A rental firm lends firefighting octocopter drones to fire brigades and industrial sites. Crews use them to carry an extinguisher rack or hose lance to places that a ladder can't reach, and to look through a forward camera. Different crews handle each aircraft, often in gloves and in the dark. It gets knocked in vans, set down hard and hosed clean, and it must be ready for the next hire after a short check.

Crews must be able to unfold it and change its batteries without tools. If one rotor stops, the aircraft must still land under control with its payload. Damage should cost one module, not the whole aircraft. This is a premium product: service life and quick repair matter more than purchase price, but spares must be affordable.

The firm's chargers and payloads exist already, so their interfaces are fixed.

| Need | Target or limit |
|---|---|
| Volume | 100 a year |
| Payload | 10 kg, on four M5 threads in a 100 mm square underneath |
| Payload room, standing | 280 long × 170 wide × 320 mm high |
| Payload supply | switched, battery voltage, 10 A |
| Battery | 12 lithium cells in series, 44.4 V |
| Mass with batteries, no payload | 15.6 kg |
| Hover with full payload | 20 min |
| Take-off pad, rotors turning | 2,000 × 2,000 mm |
| Folded, on its landing gear | 1,200 × 1,000 × 620 mm |
| Touchdown with payload | 1.2 m/s |
| Air temperature | -15 to 50 °C |
| Weather | rain, drifting hose spray, dust |
| Changing a failed drive on site | 15 min, hand tools |

**Design reasoning**

**What has to be lifted**

At the target mass, take-off is 25.6 kg. I allow 3,500 W for loaded hover, an estimate. Twenty minutes then takes 1,170 Wh. Two six-cell packs of 33 Ah in series hold 44.4 × 33 = 1,465 Wh, which leaves a fifth in reserve. Each weighs 2.6 kg; a single pack would be a 5.2 kg lift through the hatch.

My mass estimate is higher than the target: packs 5.2, arms 8 × 0.66, rotors 8 × 0.29, forks and locks 1.6, plates 1.1, shells 0.8, gear 0.8, electronics 0.7, in all 17.8 kg. I therefore size for 27.8 kg, or 34 N a rotor. Full thrust is estimated at 116 N a rotor. Rough handling adds a 100 N sideways push at a motor.

**Eight discs on a two-metre pad**

Eight 24-inch propellers side by side in one plane need a ring of 797 mm radius and sweep about 2,080 mm, too much for the pad. With 22-inch propellers the ring fits, but its arms are about 120 mm longer, and the folded length grows to some 1,300 mm. Four coaxial pairs draw the same lift from half the area, which costs up to √2 times the induced power.

So the discs overlap on two levels. Alternate drives stand on their tubes or hang below them, with blade planes 165 mm apart, and neighbours turn opposite ways. Rotor axes are 452 to 502 mm apart. The swept outline is 1,740 × 1,715 mm. The overlap still costs some power, to be measured.

**Arms that fold flat**

Folded upward, the 376 mm side arms would end 837 mm high. Folded down, they would reach the ground. All eight therefore fold sideways through 90°, the same way round, with the blades laid back along them.

Each arm is a 30 × 27 mm carbon tube bonded to a 6061-T6 knuckle, which turns in a milled fork on an 8 mm shoulder screw. Full thrust puts 116 × 0.376 = 43.6 N·m on the pivot. The two bushes sit 22 mm apart and take 2.0 kN each, or 41 MPa on 8 × 6 mm, against a rated 80. The tube sees 39 MPa where the knuckle's spigot ends inside it, 73 mm from the pivot.

A plain pin would rattle in its hole. This one has a 7° taper that bears on one flank of its seat and wedges the arm against the open stop. The peak motor torque of 3.3 N·m loads the pin, 17 mm from the pivot, with 194 N. The 100 N push at a side motor loads it with 100 × 0.376/0.017 = 2.2 kN, and whether pin, seat and barrel bear that is still to be worked out. The taper stays in while friction at flank and barrel exceeds about 0.06. A spring seats it with 12 N, and 2.5 mm of spare travel takes up wear.

**Direct drive**

A 150 rpm/V outrunner turns each propeller without gears. At the heavier mass, hover takes about 3,960 W, or 495 W a rotor. Even if all of it reached the shaft at about 3,100 rpm, the torque would be 1.5 N·m, against 1.6 continuous. Supply is limited to 250 A for ten seconds; 11.1 kW lifts (11.1/3.96)^⅔ = 2.0 times the take-off weight.

Two 6900 bearings carry the shaft, preloaded with 80 N by a wave washer. In a hanging drive the thrust works against that preload. Above about 80 N the load on the lower bearing reverses; its press fit and retaining compound hold it, backed by a circlip with 0.1 mm of play.

**Two plates and a dry hull**

The forks are bolted between two 3 mm plates, 40 mm apart. Taken at the middle of its screws, an arm's moment is 49.6 N·m, so each plate carries 49.6/0.043 = 1.15 kN in its own plane. I choose phenolic laminate because the 50 V distribution board lies between the plates. Carbon laminate is stiffer but conducts, and a chafed lead could short through it.

The canopy and lower shell are thermoformed ASA and carry no flight load. A quarter-turn latch opens a 236 × 168 mm hatch opening, which passes the 200 × 80 mm packs one at a time.

**Room for the payload**

The payload plate hangs 371 mm above the ground. Two bent skids of 18 × 1.5 mm tube, joined by cross tubes, stand clear of the payload's space. Four ball-lock pins release the gear. Hollow rubber pads have 12 mm to fold, and do so at about 700 N each, an estimate. Less gravity, that slows 27.8 kg at 91 m/s², so a level touchdown at 1.2 m/s uses 1.2²/(2 × 91) = 8 mm.

**Leads through a hinge**

Each arm needs two 12 AWG wires and a signal lead. They run through the fork's 20 mm port and past the pivot screw on the inner side of the fold, so folding doesn't stretch them. The speed controller lies in the motor mount, in the propeller's airflow. The battery plugs are the isolator. A blown arm fuse stops a rotor in flight, but without one a shorted lead could catch fire and starve all eight. So each feed has an 80 A bolt-down fuse on the board. It carries a drive's peak of 2,400 W, which is 54 A at 44.4 V, and opens on the several hundred amperes of a short. A shorted drive blows it too. With the packs out, the loose straps and the thin leads above the fuses push aside, and a long 3 mm hex key reaches their screws through the tray's windows.

**Making a hundred a year**

Forks, knuckles, mounts and hubs run to 800 each. I machine them, as that volume doesn't repay casting tools with machining still to follow. Pivot caps and lamp lenses are small, simple and also 800 a year, so they are moulded. The hatch and its frame, with hinges and ribs built in, are printed in PA12. The two frame plates are routed. Stators, magnet rings, controllers, packs, blades, arm tubes and avionics are bought.

**Assembly and repair**

Motors, drives and arms are built on the bench. The lower plate takes the gear sockets, board and arms; the deck closes the frame. Then come the lower shell, tray, avionics, payload plate, gear, drives, batteries, canopy and propellers. A drive comes off with five M3 screws and two plugs, and takes its tip lamp with it.

**Check against the brief**

- **Volume:** met; no process here needs more than 100 sets a year.
- **Payload, 10 kg:** met on thrust, at 2.0 times take-off weight. The M5 pattern is as asked. The recoil of a hose lance on the plate and its standoffs is to be tested.
- **Payload room:** met; about 310 × 199 × 368 mm is free.
- **Payload supply:** 10 A at battery voltage through a 16 A fuse and a switch, neither drawn on the board yet; to be tested in hot air. A lasting overload just above 15 A would exceed the rating of XT30 connectors without opening the fuse, so the supply leaves the board through XT60 connectors, which carry 30 A lastingly.
- **Battery:** met, 44.4 V. Do the firm's chargers take six-cell packs with QS10 sockets, and its payloads an SP21 socket? Neither is shown.
- **Mass:** missed, 17.8 kg estimated against 15.6. Forks, knuckles and mounts must lose metal, how much is to be worked out; would the firm accept the rest of the excess?
- **Hover:** missed. A full charge lasts 22 minutes, but only 18 with a fifth held back. Keeping that reserve for 20 minutes takes more than 3,960/(3 × 0.8) = 1,650 Wh, as larger packs add mass; would the firm accept 18 minutes, to be confirmed in flight?
- **Pad:** met, 1,740 × 1,715 mm.
- **Folded size:** met, about 1,075 × 890 × 559 mm.
- **Touchdown:** to be tested, with uneven landings too, which can bend a skid. Its stress must be calculated before release, and thicker tube fitted if it yields.
- **Temperature:** missed at the hot end for packs left in the heat. A loaded flight at 3,500 W warms them by an estimated 25 K; at the heavier mass that becomes 25 × (3,960/3,500)² = 32 K. They must land at 60 °C, so they may start at no more than 28 °C, and the flight controller doesn't arm above that. Each aircraft is to go out with a cooled case, a bought 12 V compressor box not yet in the model, which holds the packs at 20 °C until they are fitted. That leaves 8 K for the guess; a flight from there in 50 °C air is to be tested. Cold capacity is to be tested.
- **Weather:** to be tested. The hull is sealed and its vents filtered, but the motors are open for cooling and rely on the insulation of their windings. Hosing clean needs a test too; if a jet passes the vents' foam, they need covers.
- **One rotor lost:** with the opposite rotor idling, only two are left that turn the same way as the lost one. To hold the heading they must carry 68 N each, at about 3.3 × 68/116 = 1.9 N·m. That is above the continuous rating and below the peak, so it allows a prompt landing only. Control is to be tested.
- **No tools for arms and batteries:** met; lock knobs, latch, straps and plugs work by hand. Gloved use in the dark is to be tried; if the 14 mm lock knobs slip, they must grow.
- **Drive change:** to be timed, with a blown arm fuse as well.
- **Damage and service life:** not shown. Drives, arms and gear come off singly; the plates' strength in a knock and the fatigue of forks and knuckles remain to be calculated.
- **Cost:** not costed; spares must be priced before release.

The plates' stiffness, and with it the arms' vibration, also needs a test before the first hire.

Release also waits for the lighter forks, knuckles and mounts, which the model below doesn't have yet, and for the firm's answers.

design.py (build123d, millimetres) builds the pieces and their assembly, and ends with product, the parts list, where each made piece names the folder of its shop programs. Its other words: bodies: what moves as one, the first standing still; joins: how the copies of a body hold; joints: a tree, each at 0 in the pose drawn; stops: copies that meet at the end of a range; springs: their two ends; cables: drawn only; order: each copy with the way it comes from, and how far; show: about six seconds of the product at work; carries: the load of its use; yearly: how many are made in a year; spec: the ratings, loads, sizes and flows of such a product; drives: what moves each axis; tools: tool points with their payload; balances: it walks, flies, swims or balances. Part 1 of 3:

FILE: design.py
"""Firefighting octocopter: eight folding arms, 24 inch propellers, 12-cell battery, 10 kg payload. The nose points to -X."""

from collections import namedtuple
from functools import cache
from math import asin, cos, degrees, hypot, radians, sin, sqrt, tan

from build123d import *


# ---------------------------------------------------------------- Airframe
PLATE_Z, PLATE_T, PLATE_GAP, PLATE_INSET = 395, 3, 40, 6.5
ARM_Z = PLATE_Z + PLATE_T + PLATE_GAP / 2
CEILING_Z = PLATE_Z + PLATE_T + PLATE_GAP
DECK_Z = CEILING_Z + PLATE_T
Station = namedtuple("Station", "x y angle reach propeller")  # fold pivot, arm direction, pivot to rotor, parked blade direction
END, SIDE = Station(251, 87, 24, 343, 89), Station(135, 195, 72, 376, 7)
QUADRANTS = [(1, 1), (-1, 1), (-1, -1), (1, -1)]
TRAY_POST, WAIST_POST_Y = (85, 50), 102
BRACKET_REACH, LOBE_POST_Y, DIAGONAL_SCREW = 16, 141, (181, 116)
BELLY_STANDOFF, PAYLOAD_STANDOFF = 10, 20
CLEAR = {3: 3.4, 4: 4.5, 5: 5.5}
PITCH = {3: 0.5, 4: 0.7, 5: 0.8, 6: 1}

# ---------------------------------------------------------------- Canopy and lower shell
RIM = [(222, 27), (236, 51), (213, 100), (188, 109), (162, 135), (152, 159), (100, 176), (60, 152)]
RIM_R, RIM_HOLLOW_R, TRIM = 24, 12, 8
WAIST_X, WAIST_Y, WAIST_R, WAIST_DRAFT = 76, 118, 7, 12
CANOPY_H, CANOPY_DRAFT, ROOF_R, SHOULDER_R, CANOPY_WALL = 100, 17, 250, 22, 1.45
NOSE_PANEL, NOSE_PANEL_Z, NOSE_PANEL_RAMP, SPINE_X, SPINE_R, SPINE_H = (54, 42, 1.5), 38, 6.5, (132, 174), 5, 0.8
RIM_Z, SEAM_Z = DECK_Z, CEILING_Z  # the lower shell's rim is level with the forks, camera and lamp, so that one seal lies on them all
RIM_SEAL_LIPS, RIM_SEAL_GRIP, RIM_SEAL_SQUEEZE = (0.9, 1.5), 3, 0.6
CROWN_Z = RIM_Z + CANOPY_H
SHELL_DRAFT, SHELL_EDGE_R = 5, 8
SHELL_WALL = 1.2  # the thinnest that its 2 mm sheet draws to; the floor stays about 1.5
SHELL_H = SEAM_Z - PLATE_Z + BELLY_STANDOFF + SHELL_WALL
NOTCH_PLAY, NOTCH_SEAL, NECK_SEAL_X, NOSE_SEAL_X = 0.7, (8, 1), -30.5, 223
VENT, VENT_X, VENT_FILTER = (10.5, 56), (112, 130, 148), (56, 66, 5)
BRACKET_T, BRACKET_W, BRACKET_HEEL, BRACKET_LEG, BRACKET_SCREW, CANOPY_SCREW_HOLE = 3, 12, 6, 20, 14, 4

# ---------------------------------------------------------------- Hatch, measured from the canopy's crown
FRAME, FRAME_RECESS, FRAME_OPENING, FRAME_LIP, CANOPY_OPENING = (260, 195, 18), (246, 179, 11), (236, 168, 8), (240, 172, 10), (241, 173, 10.5)
FRAME_H, FRAME_LEDGE, FRAME_DROP, BOND = 5.5, 1.3, 4, 0.2
HATCH, HATCH_T, HATCH_PANELS, PANEL_STEP, HATCH_RIB_Y = (245, 178, 10.5), 2, [(180, 106, 10), (118, 42, 18)], 1.5, 34
GASKET, GASKET_T = [(245, 177.5, 10.5), (241, 173.5, 8.5)], 3  # soft foam, which the hatch can squeeze all round
BRACE_X, BRACE_W, BRACE_DROP = (38, 96), 162, 10.5  # ribs under the hatch, clear of the packs, their handles and the cam
HINGE_X, HINGE_Z, HINGE_R, HINGE_Y, HINGE_PIN, HATCH_OPEN = -126.5, 9.3, 3.5, (8, 28, 35), (3, 32), 175
LATCH_X, LATCH_PAD_Z, LATCH_STEM, LATCH_FLAT = 111, 6.5, 6, 2.4
SEAL_CORD, SEAL_GAP = 2, 1.55
KNOB_WING, KNOB_DISC, KNOB_THREAD = (24, 5, 8), (12, 2), 6.5
CAM_T, CAM_NOSE, CAM_TAIL, CAM_W, KEEPER_W, KEEPER_DROP = 2, 12, 8.5, 10, 30, 9
KEEPER_RAMP = [(-3, 0), (2, 0.8), (10, 6.5)]  # gentle where the gasket is squeezed, steep where it catches a hatch that stands ajar

# ---------------------------------------------------------------- Fold joint, measured from its pivot on the arm's axis
FOLD = 90
NECK_W, NECK_X, CHEEK_AF = 34, -66, 50
FORK_GAP = 30.06  # the knuckle and both bushes' flanges, with 0.06 for the pivot nut to take up
FORK_SCREWS = [(x, y) for x in (-43, -60) for y in (-9, 9)]
FORK_POCKET, FORK_POCKET_X, FORK_PORT, TAIL_ROOM_X = (30, 27, 5.5), -30, 20, -26
PIVOT_D, BUSH_D, BUSH_L, BUSH_FLANGE, PIVOT_SHIM = 8, 10, 6, (15, 1), (14, 8.1, 1)
KNUCKLE_D, KNUCKLE_H, TAIL_X, STOP_Y, STOP_STEP_X = 32, 28, -21, 8, -7
WIRE_SLOT, WIRE_SLOT_X, KNUCKLE_BORE, KNUCKLE_BORE_X = 15, 12, 18, 8
TUBE_D, TUBE_BORE, TUBE_X, TUBE_END = 30, 27, 28, 6
SPIGOT_D, SPIGOT_BORE, SPIGOT_L, TUBE_SCREW_X = 26.8, 20, 45, 50
CAP_AF, CAP_BACK, CAP_H, CAP_WALL, CAP_DRAFT = 52, -23.5, 8, 1.6, 1.5
CAP_SCREW_Y, CAP_SCREW_SINK, CAP_ACCESS, CAP_BOSS, CAP_PILOT = 20, 2.8, 6.5, 5.4, 2.45
PORT_GROMMET, LEAD_D, SIGNAL_D, LEAD_PITCH = (24, 1.5, 3.7), 4.5, 3, 4.7
LOBE_D, LOBE_X, LOBE_BACK_Y = 42, 6, 11
LOCK_X, LOCK_D, LOCK_TRAVEL, LOCK_PILOT, LOCK_FLANGE, LOCK_BODY, LOCK_SCREW_Y = 17, 8, 5, (12, 4.6), (27, 14, 3), 10.5, 10.5
LOCK_TIP, LOCK_HEAD_L, LOCK_SPRING_L, LOCK_STEM, LOCK_FLOOR, LOCK_THREAD, LOCK_KNOB_GRIP = 10.4, 16, 18.5, 5, 2, 4, 7
# The pin's taper bears on one flank of a seat that lies off its axis, and so wedges the open arm against its stop. The reserve of travel takes up the play of pin and pivot, scatter and wear.
LOCK_TAPER, LOCK_TAPER_L, LOCK_RESERVE, SEAT_OFFSET, SEAT, SEAT_FLANGE = 7, 6, 2.5, 0.3, (10, 4.8), (12, 1)
LOCK_SPRING = dict(wire=0.8, outer=6.8, active_coils=11, free_length=26.5, fitted_length=LOCK_SPRING_L, ends="closed")  # 12 N seated, 20 N pulled
LOCK_NOTCH = LOCK_D + 0.2
LOCK_SEAT = LOCK_TIP - LOCK_HEAD_L - LOCK_SPRING_L
LOCK_END = LOCK_SEAT - LOCK_FLOOR

# ---------------------------------------------------------------- Motor mount, measured from where the rotor's axis meets the tube's
MOUNT_X, MOUNT_W, MOUNT_H, MOUNT_WALL, BOX_Z, BOX_FLOOR = (-54, 28), 42, 36, 1.6, 14.5, 16.5
SADDLE_X, SPLIT, WING, WING_T = -28, 0.5, (19, 29), 4
CLAMP_SCREWS = [(x, y) for x in (-22, 3) for y in (-18, 18)]
CLAMP_WALL, CLAMP_EAR, CLAMP_RIB, KEY_SCREW_X = 1.8, 8, (8, 19), -10
LID_T, LID_SCREWS = 1, [(-49, -15.5), (-49, 15.5)]
WIRE_WINDOW, WIRE_WINDOW_X, ESC_SIZE, ESC_X, THERMAL_PAD, THERMAL_PAD_X = (16, 24, 5.5), 15, (70, 38, 18), -9, (48, 34, 0.5), -19
ESC_Z = BOX_FLOOR + THERMAL_PAD[2]
DrivePlug = namedtuple("DrivePlug", "x y thick wide length sunk")  # in the speed controller's underside, over the window
DRIVE_POWER, DRIVE_SIGNAL, DRIVE_LAMP = DrivePlug(18.4, 0, 8.2, 15.6, 21, 10), DrivePlug(10.5, 4, 2.8, 5, 7, 3), DrivePlug(10.5, -4.5, 2.8, 3.8, 7, 3)  # XT60, JST GH, JST GH
PHASE_X, PHASE_PLUG, PHASE_NOSE, PHASE_Z, PHASE_PLAY, PHASE_PITCH, PHASE_D = -22.5, (8, 20.8, 3), (6, 18, 9), (-2, 4), 0.2, 6, 3.5  # MR60
LENS_X, LENS_SPIGOT, LENS_L, LENS_TIP_D, LENS_WALL, LAMP_BOARD, LAMP_SEAT = MOUNT_X[1], 5, 15, 23, 1.6, (26, 1.6), 4.5

# ---------------------------------------------------------------- Motor, measured from the underside of its base
MOTOR_D, BASE_D, BASE_T, BASE_SCREW_R, BASE_VENT = 70, 68, 5, 28.5, (17, 31.5, 8, 2.7)
BASE_SCREWS = [(BASE_SCREW_R * cos(radians(a)), BASE_SCREW_R * sin(radians(a))) for a in (60, 120, 240, 300)]
BEARING_BORE, BEARING_D, BEARING_W, BEARING_Z, BEARING_SHOULDER = 10, 22, 6, (6, 24), 19.5  # 6900
WAVE_WASHER = (21.6, 18, 1.1)  # as fitted
CIRCLIP_GROOVE, CIRCLIP_LAND = (23, 1.1), 2  # DIN 472 for a 22 mm bore
CIRCLIP_T, CIRCLIP_BACK, CIRCLIP_OFFSET, CIRCLIP_LUG, CIRCLIP_EYE, CIRCLIP_GAP = 1, 2.5, 0.6, 4, 2, 5  # as fitted
STATOR_D, STATOR_BORE, STATOR_Z, STATOR_H, SLOTS, POLES, AIR_GAP = 62, 26, 10, 18, 24, 28, 0.4
YOKE_BORE, YOKE_Z, PRESS, BONDED_PLAY = 67.4, (9, 33), 0.03, 0.05
TOWER_TOP = BEARING_Z[1] + BEARING_W
BELL_CEILING, BELL_DECK, BELL_TOP, BELL_HUB_D, BELL_LAND_D, BELL_RIM_D = 33.5, 36, 38, 28, 13, 64.5
BELL_VENTS, BELL_VENT_R, BELL_VENT_W = 12, (20, 28), 5.6
PILOT_D, PILOT_H = 12, 3

# ---------------------------------------------------------------- Propeller, measured from the top of the bell
PROP_R, PROP_PITCH, BLADE_PIVOT, ROOT_W, ROOT_T, ROOT_L = 305, 203, 35, 24, 7.5, 26
HUB_T, HUB_D, POST_D, WASHER, HUB_PLATE_T, HUB_SCREW_R = 3.5, 26, 8, (20, 0.5), 3, 9.5
HUB_H = HUB_T + ROOT_T + 2 * WASHER[1]
HUB_SCREWS = [(HUB_SCREW_R * cos(radians(a)), HUB_SCREW_R * sin(radians(a))) for a in (45, 135, 225, 315)]
BLADE = [(80, 16.5, 15.5, 6.5), (100, 19, 20, 5.6), (125, 21, 24.5, 4.8), (150, 21.5, 24.5, 4.3), (175, 20.5, 22, 3.8),
         (200, 19.5, 18.5, 3.3), (225, 17, 15, 2.8), (250, 14, 12, 2.4), (275, 10.5, 9.5, 2), (PROP_R, 7, 6.5, 1.4)]  # radius, leading edge, trailing edge, thickness
FULL_PITCH_R = 105
AEROFOIL = [(0, 0.3), (0.05, 0.62), (0.15, 0.9), (0.3, 1), (0.5, 0.9), (0.75, 0.58), (1, 0.16)]  # share of the chord, share of the thickness
BLADE_FOLD = round(180 - degrees(asin((HUB_D + ROOT_W) / 2 / BLADE_PIVOT)))

# ---------------------------------------------------------------- Landing gear
GEAR_D, GEAR_WALL, GEAR_BEND_R, TRACK, LEAN, SPLAY = 18, 1.5, 36, 430, 18, 23
SKID_CORNER_X, ARCH_X, ARCH_H, LEG_TOP_Y, CROSS_X, COPE_D, COPE_SHORT = 257, (87, 132), 18, 112, 206.5, GEAR_D + 0.2, 3.5
CROSS_VENT = 3  # lets the air out as the cross tube is welded shut, and drains it
PAD_T, PAD_W, PAD_L, PAD_X, PAD_HOLLOW = 18, 18, 60, 171, (10, 12)  # the hollows fold at about 10 g and take a loaded landing at 1.5 m/s
SOCKET_FLANGE, SOCKET_D, SOCKET_BORE, SOCKET_L, SOCKET_FLOOR = (38, 5), 24.7, 18.4, 34, 3
SOCKET_SCREWS = [(10.6 * sx, 10.6 * sy) for sx, sy in QUADRANTS]
GEAR_PIN_D, GEAR_PIN_GRIP, GEAR_PIN_HOLE, LEG_PIN_HOLE, GEAR_PIN_DROP = 5, 25, 5.2, 5.8, 23

# ---------------------------------------------------------------- Battery, payload and electronics
PACK, PACK_GAP, PACK_CUSHION, TRAY_T, TRAY_LIP, FOAM_T = (200, 80, 81), 2, (150, 50), 1, 18, 4
PACK_Z = DECK_Z + TRAY_T + FOAM_T
STRAP_X, STRAP_W, STRAP_T = 48, 20, 1.2
PACK_Y, PACK_STEP, PACK_PLUG, PACK_NOSE, PACK_POLE, PACK_LEAD_X = (PACK[1] + PACK_GAP) / 2, (46, 16.5), (16, 34, 36), 8, 8, 118
PACK_HANDLE, MAIN_D = (68, 16, 13, 1.5), 8.5  # 6 AWG
PAYLOAD_SQUARE, PAYLOAD_T, PAYLOAD_RAIL, CLINCH_HOLE, PAYLOAD_SOCKET_AT = 100, 4, 18, 6.38, (-176, 0)
OUTLET_THREAD, OUTLET_STUD, OUTLET_FLANGE, OUTLET_GASKET, OUTLET_NOSE = 21, 10, 29, 0.8, (24, 12)  # SP21 panel socket
BOARD, BOARD_CORNER, BOARD_T, BOARD_POST, BOARD_SCREW = (136, 86), 4, 2, 6, (63, 37)
BOARD_TOP = PLATE_Z + PLATE_T + BOARD_POST + BOARD_T
POWER_X, SIGNAL_X, XT60_POLE, LUG_Y, AUX_Y = {SIDE: 19.5, END: 39}, {SIDE: 5.5, END: 53}, 3.6, 22, 24
FRONT_SLOT_X, FRONT_SLOT, REAR_SLOT_X, REAR_SLOT, PORT_D, CLIP_AT = -114, (16, 64, 7), 124, (28, 38, 7), 10, (55, 99)
CONTROLLER_X, CONTROLLER, MODULE_AT, MODULE = -160, (48, 72, 22), (-134, 71), (52, 34, 15)
RADIO_X, RADIO, RECEIVER_AT, RECEIVER = 172, (54, 56, 20), (130, -73), (40, 30, 20)
COMPASS_X, COMPASS_FOOT, COMPASS_MAST, COMPASS = -195, (18, 3), (6, 52), (24, 28, 9)
CAMERA_X, CAMERA, STATUS_AT, STATUS, NOSE_SCREW_X = -221, (40, 64, 24), (221, -11), (38, 44, 24), 208
CAMERA_SCREW_Y, STATUS_SCREW_Y, NOSE_THREAD = 22, 14, 8.5
GNSS_AT, GNSS_FOOT_D, GNSS_FOOT_Z, GNSS_STEM, GNSS_PORT, GNSS_D, GNSS_H = (143, 138), 23, (26, 61), (11, 10), 11, 16, 42  # an SMA plug passes the foot and the port
WHIP_AT, WHIP_ANGLE, WHIP_DROOP, WHIP_L, WHIP_STUD = (160, 95), 41.5, 45, 112, 6.35  # SMA bulkhead, 1/4-36

UP = (Align.CENTER, Align.CENTER, Align.MIN)
DOWN = (Align.CENTER, Align.CENTER, Align.MAX)


# ================================================================ Layout
def mirrored(angle, sx, sy):
    return (angle if sx > 0 else 180 - angle) * sy


def four(x, y):
    return [(sx * x, sy * y) for sx, sy in QUADRANTS]


def two(x, y):
    return [(x, y), (x, -y)]


Arm = namedtuple("Arm", "n station sx sy hangs root drive motor rotor hub")


def arm_at(n, station, sx, sy):
    """Odd drives hang below their tubes and turn clockwise, even ones stand above and turn anticlockwise: the discs overlap on two levels."""
    hangs = n % 2
    angle = mirrored(station.angle, sx, sy)
    root = Pos(sx * station.x, sy * station.y, ARM_Z) * Rot(0, 0, angle)
    drive = root * Pos(station.reach, 0, 0) * Rot(180 * hangs, 0, 0)
    motor = drive * Pos(0, 0, MOUNT_H + LID_T)
    rotor = motor * Rot(0, 0, (mirrored(station.propeller, sx, sy) - angle) * (1 - 2 * hangs))
    return Arm(n, station, sx, sy, hangs, root, drive, motor, rotor, rotor * Pos(0, 0, BELL_TOP))


ARMS = [arm_at(2 * q + k + 1, station, sx, sy) for q, (sx, sy) in enumerate(QUADRANTS) for k, station in enumerate((END, SIDE)[::sx * sy])]
OVER = Rot(180, 0, 0)
FORK_FOOT, SEAT_PLACE = Pos(LOCK_X, 0, -PLATE_GAP / 2), Pos(LOCK_X, SEAT_OFFSET, -KNUCKLE_H / 2)


def spot(place, *xyz):
    return (place * Pos(*xyz)).position


def way(place, *xyz):
    return spot(place, *xyz) - place.position


def blade_place(arm, k):
    return arm.hub * Rot(0, 0, 180 * k) * Pos(BLADE_PIVOT, 0, (HUB_T + HUB_H) / 2) * Rot(180 * arm.hangs, 0, 0)


def on_board(arm, x):
    """A socket on the board's long edge: the origin lies on the edge, Y points outward."""
    return Pos(arm.sx * x, arm.sy * BOARD[1] / 2, BOARD_TOP) * Rot(0, 0, 90 - 90 * arm.sy)


def on_controller(arm, plug):
    """The floor of a socket in the speed controller."""
    return arm.drive * Pos(plug.x, plug.y, ESC_Z + plug.sunk)


def on_board_end(sx, y):
    return Pos(sx * BOARD[0] / 2, y, BOARD_TOP) * Rot(0, 0, -90 * sx)


ROOT_HOLES = [tuple(spot(a.root, x, y, 0))[:2] for a in ARMS for x, y in FORK_SCREWS]
LOBE_BRACKETS = [Pos(sx * (WAIST_X + BRACKET_REACH), sy * LOBE_POST_Y, DECK_Z) * Rot(0, 0, mirrored(180, sx, sy)) for sx, sy in QUADRANTS]
DIAGONAL_BRACKETS = [Pos(sx * DIAGONAL_SCREW[0], sy * DIAGONAL_SCREW[1], DECK_Z) * Rot(0, 0, mirrored(45, sx, sy)) * Pos(-BRACKET_REACH, 0, 0) for sx, sy in QUADRANTS]
BRACKETS = [(p, WAIST_DRAFT) for p in LOBE_BRACKETS] + [(p, CANOPY_DRAFT) for p in DIAGONAL_BRACKETS]
EDGE_POSTS = [tuple(p.position)[:2] for p, _ in BRACKETS]
POSTS = EDGE_POSTS + four(*TRAY_POST) + two(0, WAIST_POST_Y)
NOSE_SCREWS = two(-NOSE_SCREW_X, CAMERA_SCREW_Y) + [(NOSE_SCREW_X, STATUS_AT[1] + s * STATUS_SCREW_Y) for s in (1, -1)]
PACK_PORT = Plane((PACK[0] / 2 - PACK_STEP[0], 0, PACK[2] - PACK_STEP[1] / 2), x_dir=(0, 0, 1), z_dir=(1, 0, 0))
WHIP_PORTS = two(*WHIP_AT)


def bracket_corner(draft):
    """From the post to where the canopy's inner face meets the deck."""
    return BRACKET_REACH - (CANOPY_WALL + 0.1) / cos(radians(draft)) - (DECK_Z - RIM_Z) * tan(radians(draft))


def bracket_face(draft):
    """On the bracket's leg at its screw, Z outward."""
    return Pos(bracket_corner(draft), 0, 0) * Rot(0, -draft, 0) * Pos(0, 0, BRACKET_SCREW) * Rot(0, 90, 0)


CANOPY_SCREWS = [place * bracket_face(draft) * Pos(0, 0, CANOPY_WALL + 0.1) for place, draft in BRACKETS]


def in_skid(x, h):
    """A point of the leaning plane in which a skid is bent."""
    return Vector(x, TRACK / 2 - h * sin(radians(LEAN)), PAD_T + GEAR_D / 2 + h * cos(radians(LEAN)))


LEG_H = (TRACK / 2 - LEG_TOP_Y) / sin(radians(LEAN))
KNEE = in_skid(SKID_CORNER_X - LEG_H * tan(radians(SPLAY)), LEG_H)
SKID_HALF = [in_skid(ARCH_X[0], ARCH_H), in_skid(ARCH_X[1], 0), in_skid(SKID_CORNER_X, 0), KNEE, Vector(KNEE.X, KNEE.Y, PLATE_Z - SOCKET_FLOOR)]
SKID_PATH = [Vector(-p.X, p.Y, p.Z) for p in SKID_HALF[::-1]] + SKID_HALF
LEG_WAY = (KNEE - in_skid(SKID_CORNER_X, 0)).normalized()
CROSS = in_skid(CROSS_X, (SKID_CORNER_X - CROSS_X) / tan(radians(SPLAY)))
COPE_ANGLE = degrees(asin(-LEG_WAY.Y))
SOCKETS = four(KNEE.X, KNEE.Y)


# ================================================================ Shared features
def outline(*corners):
    """A polygon through (x, y) or (x, y, corner radius)."""
    with BuildSketch() as shape:
        Polygon(*[c[:2] for c in corners], align=None)
        for radius in sorted({c[2] for c in corners if len(c) > 2}):
            at = [c for c in corners if c[2:] == (radius,)]
            fillet([v for v in shape.vertices() if any(hypot(v.X - c[0], v.Y - c[1]) < 0.001 for c in at)], radius)
    return shape.sketch


def about_x(half):
    """The corners of a shape that is symmetric about X, from those on its +Y side."""
    return half + [(c[0], -c[1], *c[2:]) for c in half[::-1]]


def all_round(quarter):
    half = quarter + [(-c[0], *c[1:]) for c in quarter[::-1]]
    return half + [(-c[0], -c[1], *c[2:]) for c in half]


def drawn_in(corners, by):
    ring = [Vector(p) for p in corners]
    inward = [Vector(0, 0, 1).cross(p - ring[k - 1]).normalized() for k, p in enumerate(ring)]
    return [p + (a + b) * (by / (1 + a.dot(b))) for p, a, b in zip(ring, inward, inward[1:] + inward[:1])]


def section_rz(points):
    """The half section of a round piece, from (radius, z) or (radius, z, corner radius)."""
    with BuildSketch(Plane.XZ) as half:
        add(outline(*points))
    return half.sketch


def blind_thread(d, depth):
    """Section of a tapped hole that goes down from z = 0, with its deeper core hole and drill point."""
    core, deep = (d - PITCH[d]) / 2, depth + 2.5 * PITCH[d]
    return [(0, 0), (d / 2, 0), (d / 2, -depth), (core, -depth), (core, -deep), (0, -deep - core * tan(radians(20)))]


@cache
def tapped_hole(d, depth):
    with BuildPart() as hole:
        revolve(section_rz(blind_thread(d, depth)), Axis.Z)
    return hole.part


@cache
def make_ring(outside, bore, height):
    with BuildPart() as ring:
        Cylinder(outside / 2, height, align=UP)
        Hole(bore / 2)
    return ring.part


# ================================================================ Canopy and lower shell
def rising(edges):
    return edges.filter_by(lambda e: min((e @ 0).Z, (e @ 1).Z) < 0.01 - TRIM < max((e @ 0).Z, (e @ 1).Z))


def bulges(point):
    ring = [Vector(p) for p in all_round(RIM)]
    k = min(range(len(ring)), key=lambda i: (ring[i] - Vector(point.X, point.Y)).length)
    return (ring[k] - ring[k - 1]).cross(ring[(k + 1) % len(ring)] - ring[k]).Z > 0


def roof(lift, crown=0):
    """All that lies under the canopy's arch, raised by lift."""
    return Solid.make_cylinder(ROOF_R + lift, 600, Plane((-300, 0, crown - ROOF_R), x_dir=(0, 0, -1), z_dir=(1, 0, 0)))


def waist(inset, height, draft):
    spread = height * tan(radians(draft)) + inset / cos(radians(draft))
    with BuildPart() as notch:
        with BuildSketch(Plane.XY.offset(height)):
            with Locations(*two(0, WAIST_Y + 50)):
                Rectangle(2 * (WAIST_X + spread), 2 * (50 + spread))
        extrude(amount=-height - TRIM - 2, taper=draft)
        fillet(rising(notch.edges()), WAIST_R + inset)
    return notch.part


def walls(inset, height, draft, top=None):
    """The rim drawn up with draft and rounded corners. It starts below the rim, where the formed sheet is trimmed."""
    low, high = ([p + (0, 0, z) for p in drawn_in(all_round(RIM), z * tan(radians(draft)) + inset / cos(radians(draft)))] for z in (-TRIM, height))
    sides = [[low[k - 1], low[k], high[k], high[k - 1]] for k in range(len(low))]
    foot = lambda e: min(e @ 0, e @ 1, key=lambda p: p.Z)
    with BuildPart() as block:
        add(Solid(Shell([Face(Wire.make_polygon(ring)) for ring in (low[::-1], high, *sides)])))
        if top:
            add(top, mode=Mode.INTERSECT)
        corners = rising(block.edges())
        hollow = [foot(e) for e in corners if not bulges(foot(e))]
        fillet([e for e in corners if bulges(foot(e))], RIM_R - inset)
        fillet([e for e in rising(block.edges()) if any((foot(e) - p).length < 0.01 for p in hollow)], RIM_HOLLOW_R + inset)
    return block.part


def nose_panel(inset):
    """The sunk panel over the camera. Its ramps are flatter than the wall leans, so it leaves the tool."""
    (length, width, depth), lean = NOSE_PANEL, radians(CANOPY_DRAFT)
    wall = Plane((NOSE_PANEL_Z * tan(lean) - RIM[0][0], 0, NOSE_PANEL_Z), x_dir=(sin(lean), 0, cos(lean)), z_dir=(-cos(lean), 0, sin(lean)))
    with BuildPart() as panel:
        for height in (-depth, depth / 5):
            spread = 2 * NOSE_PANEL_RAMP * height / depth
            with BuildSketch(wall.offset(height - inset)):
                Rectangle(length + spread, width + spread)
        loft(ruled=True)
    return panel.part


def spine(inset):
    """The bead along the crown, ahead of the hatch and behind it."""
    with BuildPart() as beads:
        with BuildSketch(Plane.XZ):
            with Locations(*[(s * sum(SPINE_X) / 2, 0) for s in (1, -1)]):
                SlotOverall(SPINE_X[1] - SPINE_X[0], 2 * SPINE_R)
            split(bisect_by=Plane.XZ)
        revolve(axis=Axis.X)
    return beads.part.moved(Pos(0, 0, CANOPY_H + SPINE_H - SPINE_R - inset))


@cache
def canopy_body(inset):
    with BuildPart() as dome:
        add(walls(inset, CANOPY_H + 1, CANOPY_DRAFT, roof(-inset, CANOPY_H)))
        fillet(dome.faces().sort_by(Axis.Z)[-1].edges(), SHOULDER_R - inset)
        add(waist(inset, CANOPY_H, WAIST_DRAFT), mode=Mode.SUBTRACT)
        fillet(dome.edges(Select.NEW).filter_by(lambda e: (e @ 0.5).Z > 1 - TRIM), WAIST_R - inset)
        add(nose_panel(inset), mode=Mode.SUBTRACT)
        add(spine(inset))
    return dome.part


def canopy_skirt(inset):
    """The canopy's walls near their rim."""
    with BuildPart() as skirt:
        add(walls(inset, RIM_SEAL_GRIP, CANOPY_DRAFT))
        add(waist(inset, CANOPY_H, WAIST_DRAFT), mode=Mode.SUBTRACT)
        fillet(rising(skirt.edges(Select.NEW)), WAIST_R - inset)
    return skirt.part


@cache
def shell_body(inset):
    with BuildPart() as pan:
        add(walls(inset, SHELL_H - inset, SHELL_DRAFT))
        add(waist(inset, SHELL_H + 2, SHELL_DRAFT), mode=Mode.SUBTRACT)
        fillet(rising(pan.edges(Select.NEW)), SHELL_EDGE_R + 1 - inset)
        fillet(pan.faces().sort_by(Axis.Z)[-1].edges(), SHELL_EDGE_R - inset)
    return pan.part


def make_canopy():
    with BuildPart() as canopy:
        add(canopy_body(0))
        add(canopy_body(CANOPY_WALL), mode=Mode.SUBTRACT)
        split(bisect_by=Plane.XY)
        with BuildSketch(Plane.XY.offset(10)):
            RectangleRounded(*CANOPY_OPENING)
            with Locations(*two(*GNSS_AT)):
                Circle(GNSS_PORT / 2)
        extrude(amount=CANOPY_H, mode=Mode.SUBTRACT)
        with Locations(*[Pos(0, 0, -RIM_Z) * place for place in CANOPY_SCREWS]):
            Cylinder(CANOPY_SCREW_HOLE / 2, 8, mode=Mode.SUBTRACT)
    return canopy.part


def make_rim_seal():  # a channel on the canopy's edge, with a sponge bead that sheds water outside the lower shell
    with BuildPart() as edge:
        add(canopy_skirt(0))
        add(canopy_skirt(CANOPY_WALL), mode=Mode.SUBTRACT)
        split(bisect_by=Plane.XY)
    with BuildPart() as seal:
        add(canopy_skirt(-RIM_SEAL_LIPS[0]))
        add(canopy_skirt(CANOPY_WALL + RIM_SEAL_LIPS[1]), mode=Mode.SUBTRACT)
        split(bisect_by=Plane.XY.offset(SEAM_Z - RIM_Z - RIM_SEAL_SQUEEZE))
        add(edge.part, mode=Mode.SUBTRACT)
    return seal.part


def make_notch_seal(width, height):
    """Foam tape round the sides and underside of what passes a notch of the lower shell."""
    length, thick = NOTCH_SEAL
    with BuildPart() as tape:
        Box(length, width + 2 * thick, height + thick, align=DOWN)
        Box(length, width, height, align=DOWN, mode=Mode.SUBTRACT)
    return tape.part


def make_vent_filter():  # open cells pass air and drain, and stop spray
    with BuildPart() as pad:
        Box(*VENT_FILTER, align=UP)
    return pad.part


# The lower shell is drawn as it is formed, floor up, and turned over about X in the aircraft
SHELL_NOTCHES = [(Location((a.root.position.X, a.root.position.Y), mirrored(a.station.angle, a.sx, a.sy)) * Pos(-31, 0), NECK_W + 2 * NOTCH_PLAY, SEAM_Z - PLATE_Z - PLATE_T + NOTCH_PLAY) for a in ARMS] + [
    (Pos(-RIM[0][0] - 4, 0), CAMERA[1] + 2 * NOTCH_PLAY, SEAM_Z - CEILING_Z + CAMERA[2] + NOTCH_PLAY),
    (Pos(RIM[0][0] + 4, -STATUS_AT[1]), STATUS[1] + 2 * NOTCH_PLAY, SEAM_Z - CEILING_Z + STATUS[2] + NOTCH_PLAY)]
NOTCH_L = 28
SHELL_PORTS = [(p, round(SOCKET_D + 2)) for p in SOCKETS] + [(p, 12) for p in four(*TRAY_POST)] + [((PAYLOAD_SOCKET_AT[0], -PAYLOAD_SOCKET_AT[1]), OUTLET_THREAD + 0.4)]
SHELL_HOLES = [(p, 5) for p in EDGE_POSTS] + [(p, WHIP_STUD + 0.25) for p in two(*WHIP_AT)]
VENTS = [(s * x, 0) for s in (1, -1) for x in VENT_X]


def make_lower_shell():
    with BuildPart() as shell:
        add(shell_body(0))
        add(shell_body(SHELL_WALL), mode=Mode.SUBTRACT)
        split(bisect_by=Plane.XY)
        add([Solid.make_box(NOTCH_L, wide, deep + 1).moved(place * Pos(-NOTCH_L / 2, -wide / 2, -1)) for place, wide, deep in SHELL_NOTCHES], mode=Mode.SUBTRACT)
        with BuildSketch(Plane.XY.offset(SHELL_H + 1)):
            for at, d in SHELL_PORTS + SHELL_HOLES:
                with Locations(at):
                    Circle(d / 2)
            with Locations(*VENTS):  # cooling air and drains
                SlotOverall(VENT[1], VENT[0], rotation=90)
        extrude(amount=-12, mode=Mode.SUBTRACT)
    return shell.part


def make_canopy_bracket(draft):
    corner, lean = bracket_corner(draft), Vector(-sin(radians(draft)), cos(radians(draft)))
    outer = [Vector(-BRACKET_HEEL, 0), Vector(corner, 0), Vector(corner, 0) + lean * BRACKET_LEG]
    inner = [outer[0] + (0, BRACKET_T), outer[1] + (-BRACKET_T * tan(radians(45 + draft / 2)), BRACKET_T), outer[2] + Vector(-lean.Y, lean.X) * BRACKET_T]
    xy = lambda p, *r: (p.X, p.Y, *r)
    side = outline(xy(outer[0]), xy(outer[1], 2 * BRACKET_T), xy(outer[2]), xy(inner[2]), xy(inner[1], BRACKET_T), xy(inner[0]))
    with BuildPart() as bracket:
        extrude(Plane.XZ * side, BRACKET_W / 2, both=True)
        Hole(CLEAR[4] / 2)
        with Locations(bracket_face(draft)):
            Cylinder(1.5, 3 * BRACKET_T, mode=Mode.SUBTRACT)
    return bracket.part


def make_antenna_foot(side):
    with BuildPart() as foot:
        with Locations((GNSS_AT[0], side * GNSS_AT[1], GNSS_FOOT_Z[0])):
            Cylinder(GNSS_FOOT_D / 2, GNSS_FOOT_Z[1] - GNSS_FOOT_Z[0], align=UP)
            chamfer(foot.edges().sort_by(Axis.Z)[-1], 1.5)
            Cylinder(GNSS_STEM[0] / 2 + 0.1, GNSS_FOOT_Z[1], align=UP, mode=Mode.SUBTRACT)
        add(canopy_body(-BOND / 2), mode=Mode.SUBTRACT)
    return foot.part


# ================================================================ Hatch
def arched(size, low, high, hole=None):
    """A rounded rectangle of the roof, between two heights above it."""
    with BuildPart() as band:
        with BuildSketch():
            RectangleRounded(*size)
            if hole:
                RectangleRounded(*hole, mode=Mode.SUBTRACT)
        extrude(amount=40, both=True)
        add(roof(high), mode=Mode.INTERSECT)
        add(roof(low), mode=Mode.SUBTRACT)
    return band.part


def across_hinge(y):
    return Plane((HINGE_X, y, HINGE_Z), x_dir=(1, 0, 0), z_dir=(0, -1, 0))


def make_hatch_frame():
    with BuildPart() as frame:
        add(arched(FRAME, BOND, FRAME_H, FRAME_RECESS))
        add(arched((FRAME[0] - 4, FRAME[1] - 4, FRAME[2] - 2), BOND, FRAME_LEDGE, FRAME_OPENING))
        add(arched(FRAME_LIP, -FRAME_DROP, 1, FRAME_OPENING))
        with Locations((HINGE_X, 0, FRAME_H)):  # flat land for the hinges and their stop
            Box(2 * HINGE_R, 2 * HINGE_Y[2], 3, align=DOWN)
        for y0, y1 in ((-HINGE_Y[2], -HINGE_Y[1] - 0.3), (0.3 - HINGE_Y[0], HINGE_Y[0] - 0.3), (HINGE_Y[1] + 0.3, HINGE_Y[2])):
            with BuildSketch(across_hinge(y1)):
                Circle(HINGE_R)
                Rectangle(2 * HINGE_R, HINGE_Z - FRAME_H + 1, align=(Align.CENTER, Align.MAX))
                Circle(HINGE_PIN[0] / 2 + 0.08, mode=Mode.SUBTRACT)
            extrude(amount=y1 - y0)
        keeper = Plane((FRAME_OPENING[0] / 2, 0, -KEEPER_DROP), x_dir=(0, 1, 0), z_dir=(1, 0, 0))
        with BuildSketch(keeper):  # keeper of the latch
            Rectangle(KEEPER_W, KEEPER_DROP - 1, align=(Align.CENTER, Align.MIN))
        extrude(amount=(FRAME_LIP[0] - FRAME_OPENING[0]) / 2)
        with BuildSketch(keeper):  # its ramp draws the hatch onto the gasket
            Polygon((KEEPER_W / 2 + 2, -1), (KEEPER_W / 2 + 2, KEEPER_RAMP[-1][1]), *KEEPER_RAMP[::-1], align=None)
        extrude(amount=5, both=True, mode=Mode.SUBTRACT)
    return frame.part


def hatch_rib(x0, x1, y, width, level, height):
    """A rib along the hatch, on its skin (level 0) or on one of its panels."""
    with BuildPart() as rib:
        with Locations(((x0 + x1) / 2, y)):
            Box(x1 - x0, width, 60)
        add(roof(FRAME_H + level * PANEL_STEP + height), mode=Mode.INTERSECT)
        add(roof(FRAME_H - HATCH_T + level * PANEL_STEP + 1), mode=Mode.SUBTRACT)
    return rib.part


def hatch_braces():
    """They carry the pull of hinges and latch out to the hatch's long edges. They rise into its skin and into the hollows of its panels."""
    with BuildPart() as skin:
        add(arched(HATCH, -2 * BRACE_DROP, FRAME_H - 1))
        for k, (length, width, corner) in enumerate(HATCH_PANELS, 1):
            add(arched((length - HATCH_T, width - HATCH_T, corner - HATCH_T / 2), 0, FRAME_H - 1 + k * PANEL_STEP))
    with BuildPart() as braces:
        with Locations(*[(s * x, 0, -BRACE_DROP) for s in (1, -1) for x in BRACE_X]):
            Box(HATCH_T, BRACE_W, 3 * BRACE_DROP, align=UP)
        add(skin.part, mode=Mode.INTERSECT)
    return braces.part


def make_hatch():
    under, rear = FRAME_H - HATCH_T, -HATCH[0] / 2 - HINGE_X
    heel = HINGE_Z - FRAME_H
    with BuildPart() as hatch:
        add(arched(HATCH, under, FRAME_H))
        for k, (length, width, corner) in enumerate(HATCH_PANELS, 1):
            add(arched((length, width, corner), under + 1, FRAME_H + k * PANEL_STEP))
            add(arched((length - 2 * HATCH_T, width - 2 * HATCH_T, corner - HATCH_T), 0, under + k * PANEL_STEP), mode=Mode.SUBTRACT)
        for k, (inner, outer) in enumerate(((HATCH_PANELS[0][1], HATCH[1] - 2), (HATCH_PANELS[1][1], HATCH_PANELS[0][1] - 2), (-2, HATCH_PANELS[1][1] - 2))):
            with BuildPart(mode=Mode.PRIVATE) as rib:  # cross rib, stepping over the panels
                with Locations(*two(0, (outer + inner) / 4)):
                    Box(4, (outer - inner) / 2, 60)
                add(roof(FRAME_H + k * PANEL_STEP + 0.8), mode=Mode.INTERSECT)
                add(roof(under + k * PANEL_STEP + 1), mode=Mode.SUBTRACT)
            add(rib.part)
        start, large, small = 3 - HATCH[0] / 2, HATCH_PANELS[0][0] / 2, HATCH_PANELS[1][0] / 2
        for y in (HATCH_RIB_Y, -HATCH_RIB_Y):  # from the hinges to the cross rib
            add(hatch_rib(start, 1 - large, y, 2.5, 0, 1))
            add(hatch_rib(-large, 0, y, 2.5, 1, 0.6))
        for x0, x1, level in ((start, 1 - large, 0), (-large, 1 - small, 1), (-small, small, 2), (small - 1, large, 1), (large - 1, LATCH_X - 11, 0)):  # the canopy's spine runs on over it
            add(hatch_rib(x0, x1, 0, 2.5, level, 0.6))
        add(hatch_braces())
        for y in (HINGE_Y[1], -HINGE_Y[0]):
            with BuildSketch(across_hinge(y)):
                Circle(HINGE_R)
                Polygon((0, HINGE_R), (0, -HINGE_R + 0.5), (rear + 0.5, -HINGE_R + 0.5), (rear + 0.5, -heel - 1.9), (22, -heel - 1.9), (22, -heel - 0.1), align=None)
                Rectangle(HINGE_R, heel, rotation=-HATCH_OPEN, align=(Align.MAX, Align.MAX))  # lands on the frame when open
                Circle(HINGE_PIN[0] / 2 + 0.15, mode=Mode.SUBTRACT)
            extrude(amount=HINGE_Y[1] - HINGE_Y[0])
        with BuildSketch(Plane((LATCH_X, 0, LATCH_PAD_Z))):
            with Locations((-1, 0)):
                RectangleRounded(21, 38, 3)
        extrude(amount=FRAME_H - 1.2 - LATCH_PAD_Z)
        with Locations((LATCH_X, 0, -KEEPER_DROP)):
            Cylinder(LATCH_STEM / 2 + 1.8, KEEPER_DROP + under + 1, align=UP)
            with Locations((-CAM_W / 2 - 2, CAM_W / 2 + 2, -CAM_T)):  # stops the cam shut and open
                Box(4, 4, KEEPER_DROP + under + CAM_T + 1, align=UP)
        with Locations((LATCH_X, 0, LATCH_PAD_Z)):
            Hole(LATCH_STEM / 2 + 0.15)
    return hatch.part


def make_hatch_gasket():
    return arched(GASKET[0], FRAME_LEDGE, FRAME_LEDGE + GASKET_T, GASKET[1])


KNOB_STEM_L = LATCH_PAD_Z + SEAL_GAP + KEEPER_DROP + CAM_T - 0.1
KNOB_TOP = KNOB_DISC[1] + KNOB_WING[2]
KNOB_PROFILE = [(LATCH_STEM / 2 - 0.3, -KNOB_STEM_L), (LATCH_STEM / 2, 0.3 - KNOB_STEM_L), (LATCH_STEM / 2, 0), (KNOB_DISC[0] / 2, 0),
                (KNOB_WING[0] / 2, KNOB_DISC[1] / 2), (KNOB_WING[0] / 2, KNOB_TOP)]


def make_latch_knob():
    with BuildPart() as knob:
        revolve(section_rz([(0, -KNOB_STEM_L), *KNOB_PROFILE, (0, KNOB_TOP)]), Axis.Z)
        with BuildSketch(Plane.XY.offset(KNOB_DISC[1])):
            Circle(KNOB_WING[0])
            Rectangle(KNOB_WING[1], 2 * KNOB_WING[0], mode=Mode.SUBTRACT)
        extrude(amount=KNOB_WING[2], mode=Mode.SUBTRACT)
        with BuildSketch():
            Circle(KNOB_WING[0])
            Rectangle(KNOB_DISC[0], 2 * KNOB_WING[0], mode=Mode.SUBTRACT)
        extrude(amount=KNOB_TOP, mode=Mode.SUBTRACT)
        with Locations((LATCH_FLAT, 0, -KNOB_STEM_L)):  # drives the cam
            Box(2, LATCH_STEM, CAM_T - 0.1, align=(Align.MIN, Align.CENTER, Align.MIN), mode=Mode.SUBTRACT)
        with Locations(Pos(0, 0, -KNOB_STEM_L) * OVER):
            add(tapped_hole(3, KNOB_THREAD), mode=Mode.SUBTRACT)
    return knob.part


def make_latch_seal():
    with BuildPart() as seal:
        Torus((LATCH_STEM + SEAL_CORD) / 2, SEAL_CORD / 2)
    return seal.part


def cam_sketch():
    with BuildSketch() as cam:
        add(outline(*about_x([(CAM_NOSE, CAM_W / 2, 4), (-CAM_TAIL, CAM_W / 2, 1)])))
        with BuildSketch(mode=Mode.SUBTRACT):
            Circle(LATCH_STEM / 2 + 0.1)
            split(bisect_by=Plane.YZ.offset(LATCH_FLAT + 0.1), keep=Keep.BOTTOM)
    return cam.sketch


def make_latch_cam():
    with BuildPart() as cam:
        extrude(cam_sketch(), CAM_T)
    return cam.part


# ================================================================ Frame plates, tray and payload plate
def plate_outline():
    quarter = [tuple(p)[:2] for p in drawn_in(all_round(RIM), PLATE_INSET)[:len(RIM)]]
    (x0, y0), (x1, y1), x = quarter[-2], quarter[-1], WAIST_X + PLATE_INSET
    lobe = [(x, y0 + (y1 - y0) * (x - x0) / (x1 - x0), 5), (x, WAIST_Y - PLATE_INSET, WAIST_R + 2)]
    return outline(*all_round([(*p, RIM_R - PLATE_INSET if bulges(Vector(p)) else RIM_HOLLOW_R) for p in quarter[:-1]] + lobe))


FRAME_HOLES = [(p, CLEAR[4]) for p in ROOT_HOLES + POSTS]
LOWER_HOLES = FRAME_HOLES + [((x + u, y + v), CLEAR[4]) for x, y in SOCKETS for u, v in SOCKET_SCREWS] + [(p, CLEAR[3]) for p in four(*BOARD_SCREW)] + [(p, PORT_D) for p in WHIP_PORTS]
LOWER_WINDOWS = [((0, 0), (104, 60, 10))] + [(p, (70, 64, 12)) for p in ((155, 0), (-155, 0))] + [(p, (58, 30, 10)) for p in four(46, 80)]
DECK_HOLES = FRAME_HOLES + [(p, CLEAR[3]) for p in NOSE_SCREWS] + [(p, PORT_D) for p in WHIP_PORTS]
DECK_WINDOWS = [((0, 0), (140, 116, 16)), ((FRONT_SLOT_X, 0), FRONT_SLOT), ((REAR_SLOT_X, 0), REAR_SLOT)] + [
    (p, (STRAP_W + 5, 4.2, 2)) for p in four(STRAP_X, PACK[1] + PACK_GAP / 2 + 2.1)]


def make_plate(holes, windows):
    with BuildPart() as plate:
        with BuildSketch():
            add(plate_outline())
            for at, size in windows:
                with Locations(at):
                    RectangleRounded(*size, mode=Mode.SUBTRACT)
            for d in sorted({d for _, d in holes}):
                with Locations(*[at for at, size in holes if size == d]):
                    Circle(d / 2, mode=Mode.SUBTRACT)
        extrude(amount=PLATE_T)
    return plate.part


def make_lower_plate():
    return make_plate(LOWER_HOLES, LOWER_WINDOWS)


def make_deck_plate():
    return make_plate(DECK_HOLES, DECK_WINDOWS)


TRAY_W, TRAY_INSIDE, TRAY_BEND_R, TRAY_CORNER = 2 * PACK[1] - 2, PACK[0] + 2, 1.5, 5
TRAY_WINDOWS = [(p, (66, 50, 8)) for p in four(39, 33)]


def tray_holes(screw_d):
    with BuildSketch() as holes:
        for at, size in TRAY_WINDOWS:
            with Locations(at):
                RectangleRounded(*size)
        with Locations(*four(*TRAY_POST)):
            Circle(screw_d / 2)
    return holes.sketch


def make_battery_tray():
    x, t = TRAY_INSIDE / 2, TRAY_T
    half = [(x + t, 0, TRAY_BEND_R + t), (x + t, TRAY_LIP), (x, TRAY_LIP), (x, t, TRAY_BEND_R)]
    with BuildPart() as tray:
        extrude(Plane.XZ * outline(*half, *[(-c[0], *c[1:]) for c in half[::-1]]), TRAY_W / 2, both=True)
        fillet(tray.edges().filter_by(Axis.X).group_by(Axis.Z)[-1], TRAY_CORNER)
        extrude(tray_holes(CLEAR[4]), t, mode=Mode.SUBTRACT)
    return tray.part


def battery_pad_sketch():
    with BuildSketch() as pad:
        RectangleRounded(PACK[0] - 4, TRAY_W, 5)
        add(tray_holes(10), mode=Mode.SUBTRACT)
    return pad.sketch


def make_battery_pad():
    with BuildPart() as pad:
        extrude(battery_pad_sketch(), FOAM_T)
    return pad.part

def payload_sketch(clinch_hole):
    half, rail = PAYLOAD_SQUARE / 2, PAYLOAD_RAIL / 2
    with BuildSketch() as plate:
        add(outline(*all_round([(half + rail, half - rail, 8), (TRAY_POST[0] + rail, half - rail, 8), (TRAY_POST[0] + rail, half + rail, 8)])))
        RectangleRounded(PAYLOAD_SQUARE - 8, PAYLOAD_SQUARE - PAYLOAD_RAIL, 12, mode=Mode.SUBTRACT)
        with Locations(*four(*TRAY_POST)):
            Circle(CLEAR[4] / 2, mode=Mode.SUBTRACT)
        with Locations(*four(half, half)):  # four M5 clinch nuts on a 100 mm square take the extinguisher rack or hose lance
            Circle(clinch_hole / 2, mode=Mode.SUBTRACT)
    return plate.sketch


def make_payload_plate():
    with BuildPart() as plate:
        extrude(payload_sketch(CLINCH_HOLE), PAYLOAD_T)
    return plate.part


# ================================================================ Fold joint
def octagon_corner(across):
    return across / 2, across / 2 * tan(radians(22.5))


def fork_outline():
    a, b = octagon_corner(CHEEK_AF)
    return outline(*about_x([(a, b, 4), (b, a, 4), (-b, a, 4), (NECK_W / 2 - a - b, NECK_W / 2, 8.5), (NECK_X, NECK_W / 2, 2)]))


def fork_gap(back, radius):
    """Seen from the side: the room between the cheeks, open toward the arm."""
    return outline(*about_x([(CHEEK_AF, FORK_GAP / 2), (back, FORK_GAP / 2, radius)]))


FORK_SLOT, FORK_TAIL_ROOM = (-KNUCKLE_D / 2, 8.5), (TAIL_ROOM_X, 6.5)


def make_fork():
    top = PLATE_GAP / 2
    with BuildPart() as fork:
        extrude(fork_outline(), top, both=True)
        extrude(Plane.XZ * fork_gap(*FORK_SLOT), CHEEK_AF, both=True, mode=Mode.SUBTRACT)  # its back is the folded stop
        extrude(Plane.XZ.offset(-STOP_Y) * fork_gap(*FORK_TAIL_ROOM), CHEEK_AF, dir=(0, -1, 0), mode=Mode.SUBTRACT)  # its floor is the open stop
        with BuildSketch(Plane.YZ.offset(NECK_X)):
            RectangleRounded(*FORK_POCKET)
        extrude(amount=FORK_POCKET_X - NECK_X, mode=Mode.SUBTRACT)
        with BuildSketch(Plane.YZ.offset(NECK_X)):
            Circle(FORK_PORT / 2)
        extrude(amount=-NECK_X, mode=Mode.SUBTRACT)
        with Locations(*[(x, y, top) for x, y in FORK_SCREWS]):
            Hole(2)
        with Locations((0, 0, top)):
            Hole(PIVOT_D / 2)
        with Locations(*[(0, s * CAP_SCREW_Y, -top) for s in (1, -1)]):
            Cylinder(1.6, PLATE_GAP, align=UP, mode=Mode.SUBTRACT)
            Cylinder(CAP_ACCESS / 2, top + FORK_GAP / 2 + CAP_SCREW_SINK, align=UP, mode=Mode.SUBTRACT)
        with Locations(FORK_FOOT):
            Cylinder(LOCK_PILOT[0] / 2, top, align=UP, mode=Mode.SUBTRACT)
            with Locations(*two(0, LOCK_SCREW_Y)):
                Cylinder(1.5, top, align=UP, mode=Mode.SUBTRACT)
    return fork.part


def make_port_grommet():
    """It shuts the fork's port, and holds the three leads clear of the port's rim as the arm folds."""
    flange, thick, length = PORT_GROMMET
    with BuildPart() as grommet:
        Cylinder(flange / 2, thick, align=DOWN)
        Cylinder(FORK_PORT / 2 + 0.5, length, align=UP)
        Hole(SIGNAL_D / 2)
        with Locations((LEAD_PITCH, 0), (-LEAD_PITCH, 0)):
            Hole(LEAD_D / 2)
    return grommet.part


SPIGOT_END = TUBE_X + SPIGOT_L
KNUCKLE_OUTSIDE = [(SPIGOT_D / 2 - 0.6, SPIGOT_END), (SPIGOT_D / 2, SPIGOT_END - 0.6), (SPIGOT_D / 2, TUBE_X), (KNUCKLE_D / 2 - 0.5, TUBE_X), (KNUCKLE_D / 2, TUBE_X - 0.5),
                   (KNUCKLE_D / 2, WIRE_SLOT_X), (LOBE_D / 2, LOBE_X), (LOBE_D / 2, TAIL_X)]
KNUCKLE_INSIDE = [(SPIGOT_BORE / 2 + 0.5, SPIGOT_END), (SPIGOT_BORE / 2, SPIGOT_END - 0.5), (SPIGOT_BORE / 2, TUBE_X + 1), (KNUCKLE_BORE / 2, TUBE_X)]


def knuckle_slot():
    """Seen from the side: the way of the cables past the pivot."""
    return outline(*about_x([(WIRE_SLOT_X, WIRE_SLOT / 2, 5.5), (2 * TAIL_X, WIRE_SLOT / 2)]))


def make_knuckle():
    point = [(KNUCKLE_BORE / 2, KNUCKLE_BORE_X), (0, KNUCKLE_BORE_X - KNUCKLE_BORE / 2 * tan(radians(20)))]
    with BuildPart() as knuckle:
        with BuildSketch():
            Polygon(*[(x, r) for r, x in KNUCKLE_OUTSIDE + [(0, TAIL_X)] + (KNUCKLE_INSIDE + point)[::-1]], align=None)
        revolve(axis=Axis.X)
        Box(4 * SPIGOT_END, 2 * KNUCKLE_D, KNUCKLE_H, mode=Mode.INTERSECT)
        extrude(Plane.XZ * knuckle_slot(), KNUCKLE_D, both=True, mode=Mode.SUBTRACT)
        for x, y, side in ((STOP_STEP_X, STOP_Y, Align.MIN), (STOP_STEP_X, -STOP_Y, Align.MAX), (WIRE_SLOT_X, LOBE_BACK_Y, Align.MIN)):  # the tail's stop face and flank; room to fold
            with Locations((x, y, 0)):
                Box(LOBE_D, LOBE_D, LOBE_D, align=(Align.MAX, side, Align.CENTER), mode=Mode.SUBTRACT)
        with Locations((0, LOCK_NOTCH / 2 - LOCK_X, 0)):  # the lock pin rides on the lobe and drops into this notch when the arm is folded
            Box(LOCK_NOTCH, LOBE_D, LOBE_D, align=(Align.CENTER, Align.MAX, Align.CENTER), mode=Mode.SUBTRACT)
        Cylinder(BUSH_D / 2, KNUCKLE_D, mode=Mode.SUBTRACT)
        with Locations(SEAT_PLACE):
            Cylinder(SEAT[0] / 2, KNUCKLE_H / 2, align=UP, mode=Mode.SUBTRACT)
            Cylinder(SEAT_FLANGE[0] / 2, SEAT_FLANGE[1], align=UP, mode=Mode.SUBTRACT)
        with Locations((TUBE_SCREW_X, 0, 0)):
            Cylinder(1.5, KNUCKLE_D, align=DOWN, mode=Mode.SUBTRACT)
    return knuckle.part


def make_bush():
    with BuildPart() as bush:
        Cylinder(BUSH_FLANGE[0] / 2, BUSH_FLANGE[1], align=UP)
        Cylinder(BUSH_D / 2 + 0.02, BUSH_L, align=DOWN)
        chamfer(bush.edges().sort_by(Axis.Z)[0], 0.4)
        Hole(PIVOT_D / 2 + 0.02)
    return bush.part


def make_pivot_screw():  # ISO 7379 shoulder screw
    r = PIVOT_D / 2 - 0.015
    with BuildPart() as screw:
        revolve(section_rz([(0, 5.5), (6, 5.5), (6.5, 5), (6.5, 0), (r, 0), (r, 0.3 - PLATE_GAP), (r - 0.3, -PLATE_GAP), (3, -PLATE_GAP), (3, -PLATE_GAP - 10.4), (2.4, -PLATE_GAP - 11), (0, -PLATE_GAP - 11)]), Axis.Z)
        with BuildSketch(Plane.XY.offset(5.5)):
            RegularPolygon(2, 6, major_radius=False)
        extrude(amount=-3.3, mode=Mode.SUBTRACT)
    return screw.part


def cap_outline(inset):
    a, b = octagon_corner(CAP_AF)
    corners = about_x([(a, b), (b, a), (-b, a), (CAP_BACK, a + b + CAP_BACK)])
    return outline(*[(p.X, p.Y, 3 - inset) for p in drawn_in(corners, inset)])


def cap_outside():
    with BuildPart() as cap:
        extrude(cap_outline(0), CAP_H, taper=CAP_DRAFT)
        fillet(cap.faces().sort_by(Axis.Z)[-1].edges(), 1.2)
    return cap.part


def cap_room():
    deep = CAP_H - CAP_WALL
    with BuildPart() as room:
        extrude(cap_outline(CAP_WALL), deep, taper=CAP_DRAFT)
        with Locations(*two(0, CAP_SCREW_Y)):
            Cone(CAP_BOSS / 2, CAP_BOSS / 2 + 0.15, deep, align=UP, mode=Mode.SUBTRACT)
        fillet(room.faces().sort_by(Axis.Z)[-1].edges(), 0.5)
        with Locations(*two(0, CAP_SCREW_Y)):
            Cone(CAP_PILOT / 2 + 0.04, CAP_PILOT / 2 - 0.04, deep, align=UP)
    return room.part


def make_pivot_cap():
    with BuildPart() as cap:
        add(cap_outside())
        add(cap_room(), mode=Mode.SUBTRACT)
    return cap.part


PILOT_R, PIN_R = LOCK_PILOT[0] / 2 - 0.015, LOCK_D / 2 - 0.04
BARREL_NOSE = [(PILOT_R - 0.5, LOCK_PILOT[1]), (PILOT_R, LOCK_PILOT[1] - 0.5), (PILOT_R, 0), (LOCK_FLANGE[0] / 2, 0)]
BARREL_TAIL = [(LOCK_BODY / 2 - 0.5, LOCK_END), (LOCK_BODY / 2, LOCK_END + 0.5), (LOCK_BODY / 2, -LOCK_FLANGE[2]), (LOCK_FLANGE[0] / 2, -LOCK_FLANGE[2])]
LOCK_STOP, CHAMBER_R = LOCK_TIP - LOCK_HEAD_L - LOCK_TRAVEL, LOCK_SPRING["outer"] / 2 + 0.15
BARREL_INSIDE = [(LOCK_STEM / 2 + 0.1, LOCK_END), (LOCK_STEM / 2 + 0.1, LOCK_SEAT), (CHAMBER_R, LOCK_SEAT), (CHAMBER_R, LOCK_STOP), (LOCK_D / 2, LOCK_STOP), (LOCK_D / 2, LOCK_PILOT[1] - 0.3), (LOCK_D / 2 + 0.3, LOCK_PILOT[1])]
LOCK_SHOULDER = LOCK_END - LOCK_RESERVE  # the knob is screwed tight against it
LOCK_PIN_END, LOCK_RELIEF = LOCK_SHOULDER - LOCK_KNOB_GRIP, (1.5, 1.3)


def taper_r(z):
    return PIN_R - (z - LOCK_TIP + LOCK_TAPER_L) * tan(radians(LOCK_TAPER))


LOCK_PIN_STUD = [(LOCK_THREAD / 2 - 0.5, LOCK_PIN_END), (LOCK_THREAD / 2, LOCK_PIN_END + 0.5), (LOCK_THREAD / 2, LOCK_SHOULDER - LOCK_RELIEF[1]), (LOCK_RELIEF[0], LOCK_SHOULDER - LOCK_RELIEF[1]), (LOCK_RELIEF[0], LOCK_SHOULDER)]
LOCK_PIN_STEM = [(LOCK_STEM / 2, LOCK_SHOULDER), (LOCK_STEM / 2, LOCK_TIP - LOCK_HEAD_L)]
LOCK_PIN_HEAD = [(PIN_R, LOCK_TIP - LOCK_HEAD_L), (PIN_R, LOCK_TIP - LOCK_TAPER_L), (taper_r(LOCK_TIP - 0.4), LOCK_TIP - 0.4), (taper_r(LOCK_TIP) - 0.4, LOCK_TIP)]
LOCK_KNOB_PROFILE = [(4, 0), (4.5, -0.5), (4.5, -5), (7, -7.5), (7, -12)]
LOCK_KNOB_THREAD = LOCK_KNOB_GRIP + 1.2
SEAT_R_AT = lambda z: taper_r((PLATE_GAP - KNUCKLE_H) / 2 + z) + SEAT_OFFSET
SEAT_OUTSIDE = [(SEAT[0] / 2 - 0.2, SEAT[1]), ((SEAT[0] + PRESS) / 2, SEAT[1] - 0.5), ((SEAT[0] + PRESS) / 2, SEAT_FLANGE[1]), (SEAT_FLANGE[0] / 2 - 0.1, SEAT_FLANGE[1]), (SEAT_FLANGE[0] / 2 - 0.1, 0)]
SEAT_INSIDE = [(SEAT_R_AT(0) + 0.3, 0), (SEAT_R_AT(0.3), 0.3), (SEAT_R_AT(SEAT[1]), SEAT[1])]


def barrel_flange():
    with BuildSketch() as flange:
        Circle(LOCK_FLANGE[0] / 2)
        Rectangle(LOCK_FLANGE[1], 2 * LOCK_FLANGE[0], mode=Mode.INTERSECT)
    return flange.sketch


def make_lock_barrel():  # its pilot bears the side load in a reamed hole, and two locked screws hold its flange
    with BuildPart() as barrel:
        revolve(section_rz(BARREL_NOSE + BARREL_TAIL[::-1] + BARREL_INSIDE), Axis.Z)
        extrude(barrel_flange(), -LOCK_END, both=True, mode=Mode.INTERSECT)
        with Locations(*two(0, LOCK_SCREW_Y)):
            Hole(CLEAR[3] / 2)
    return barrel.part


def make_lock_seat():
    with BuildPart() as seat:
        revolve(section_rz(SEAT_OUTSIDE + SEAT_INSIDE), Axis.Z)
    return seat.part


def make_lock_pin():
    with BuildPart() as pin:
        revolve(section_rz([(0, LOCK_PIN_END), *LOCK_PIN_STUD, *LOCK_PIN_STEM, *LOCK_PIN_HEAD, (0, LOCK_TIP)]), Axis.Z)
    return pin.part
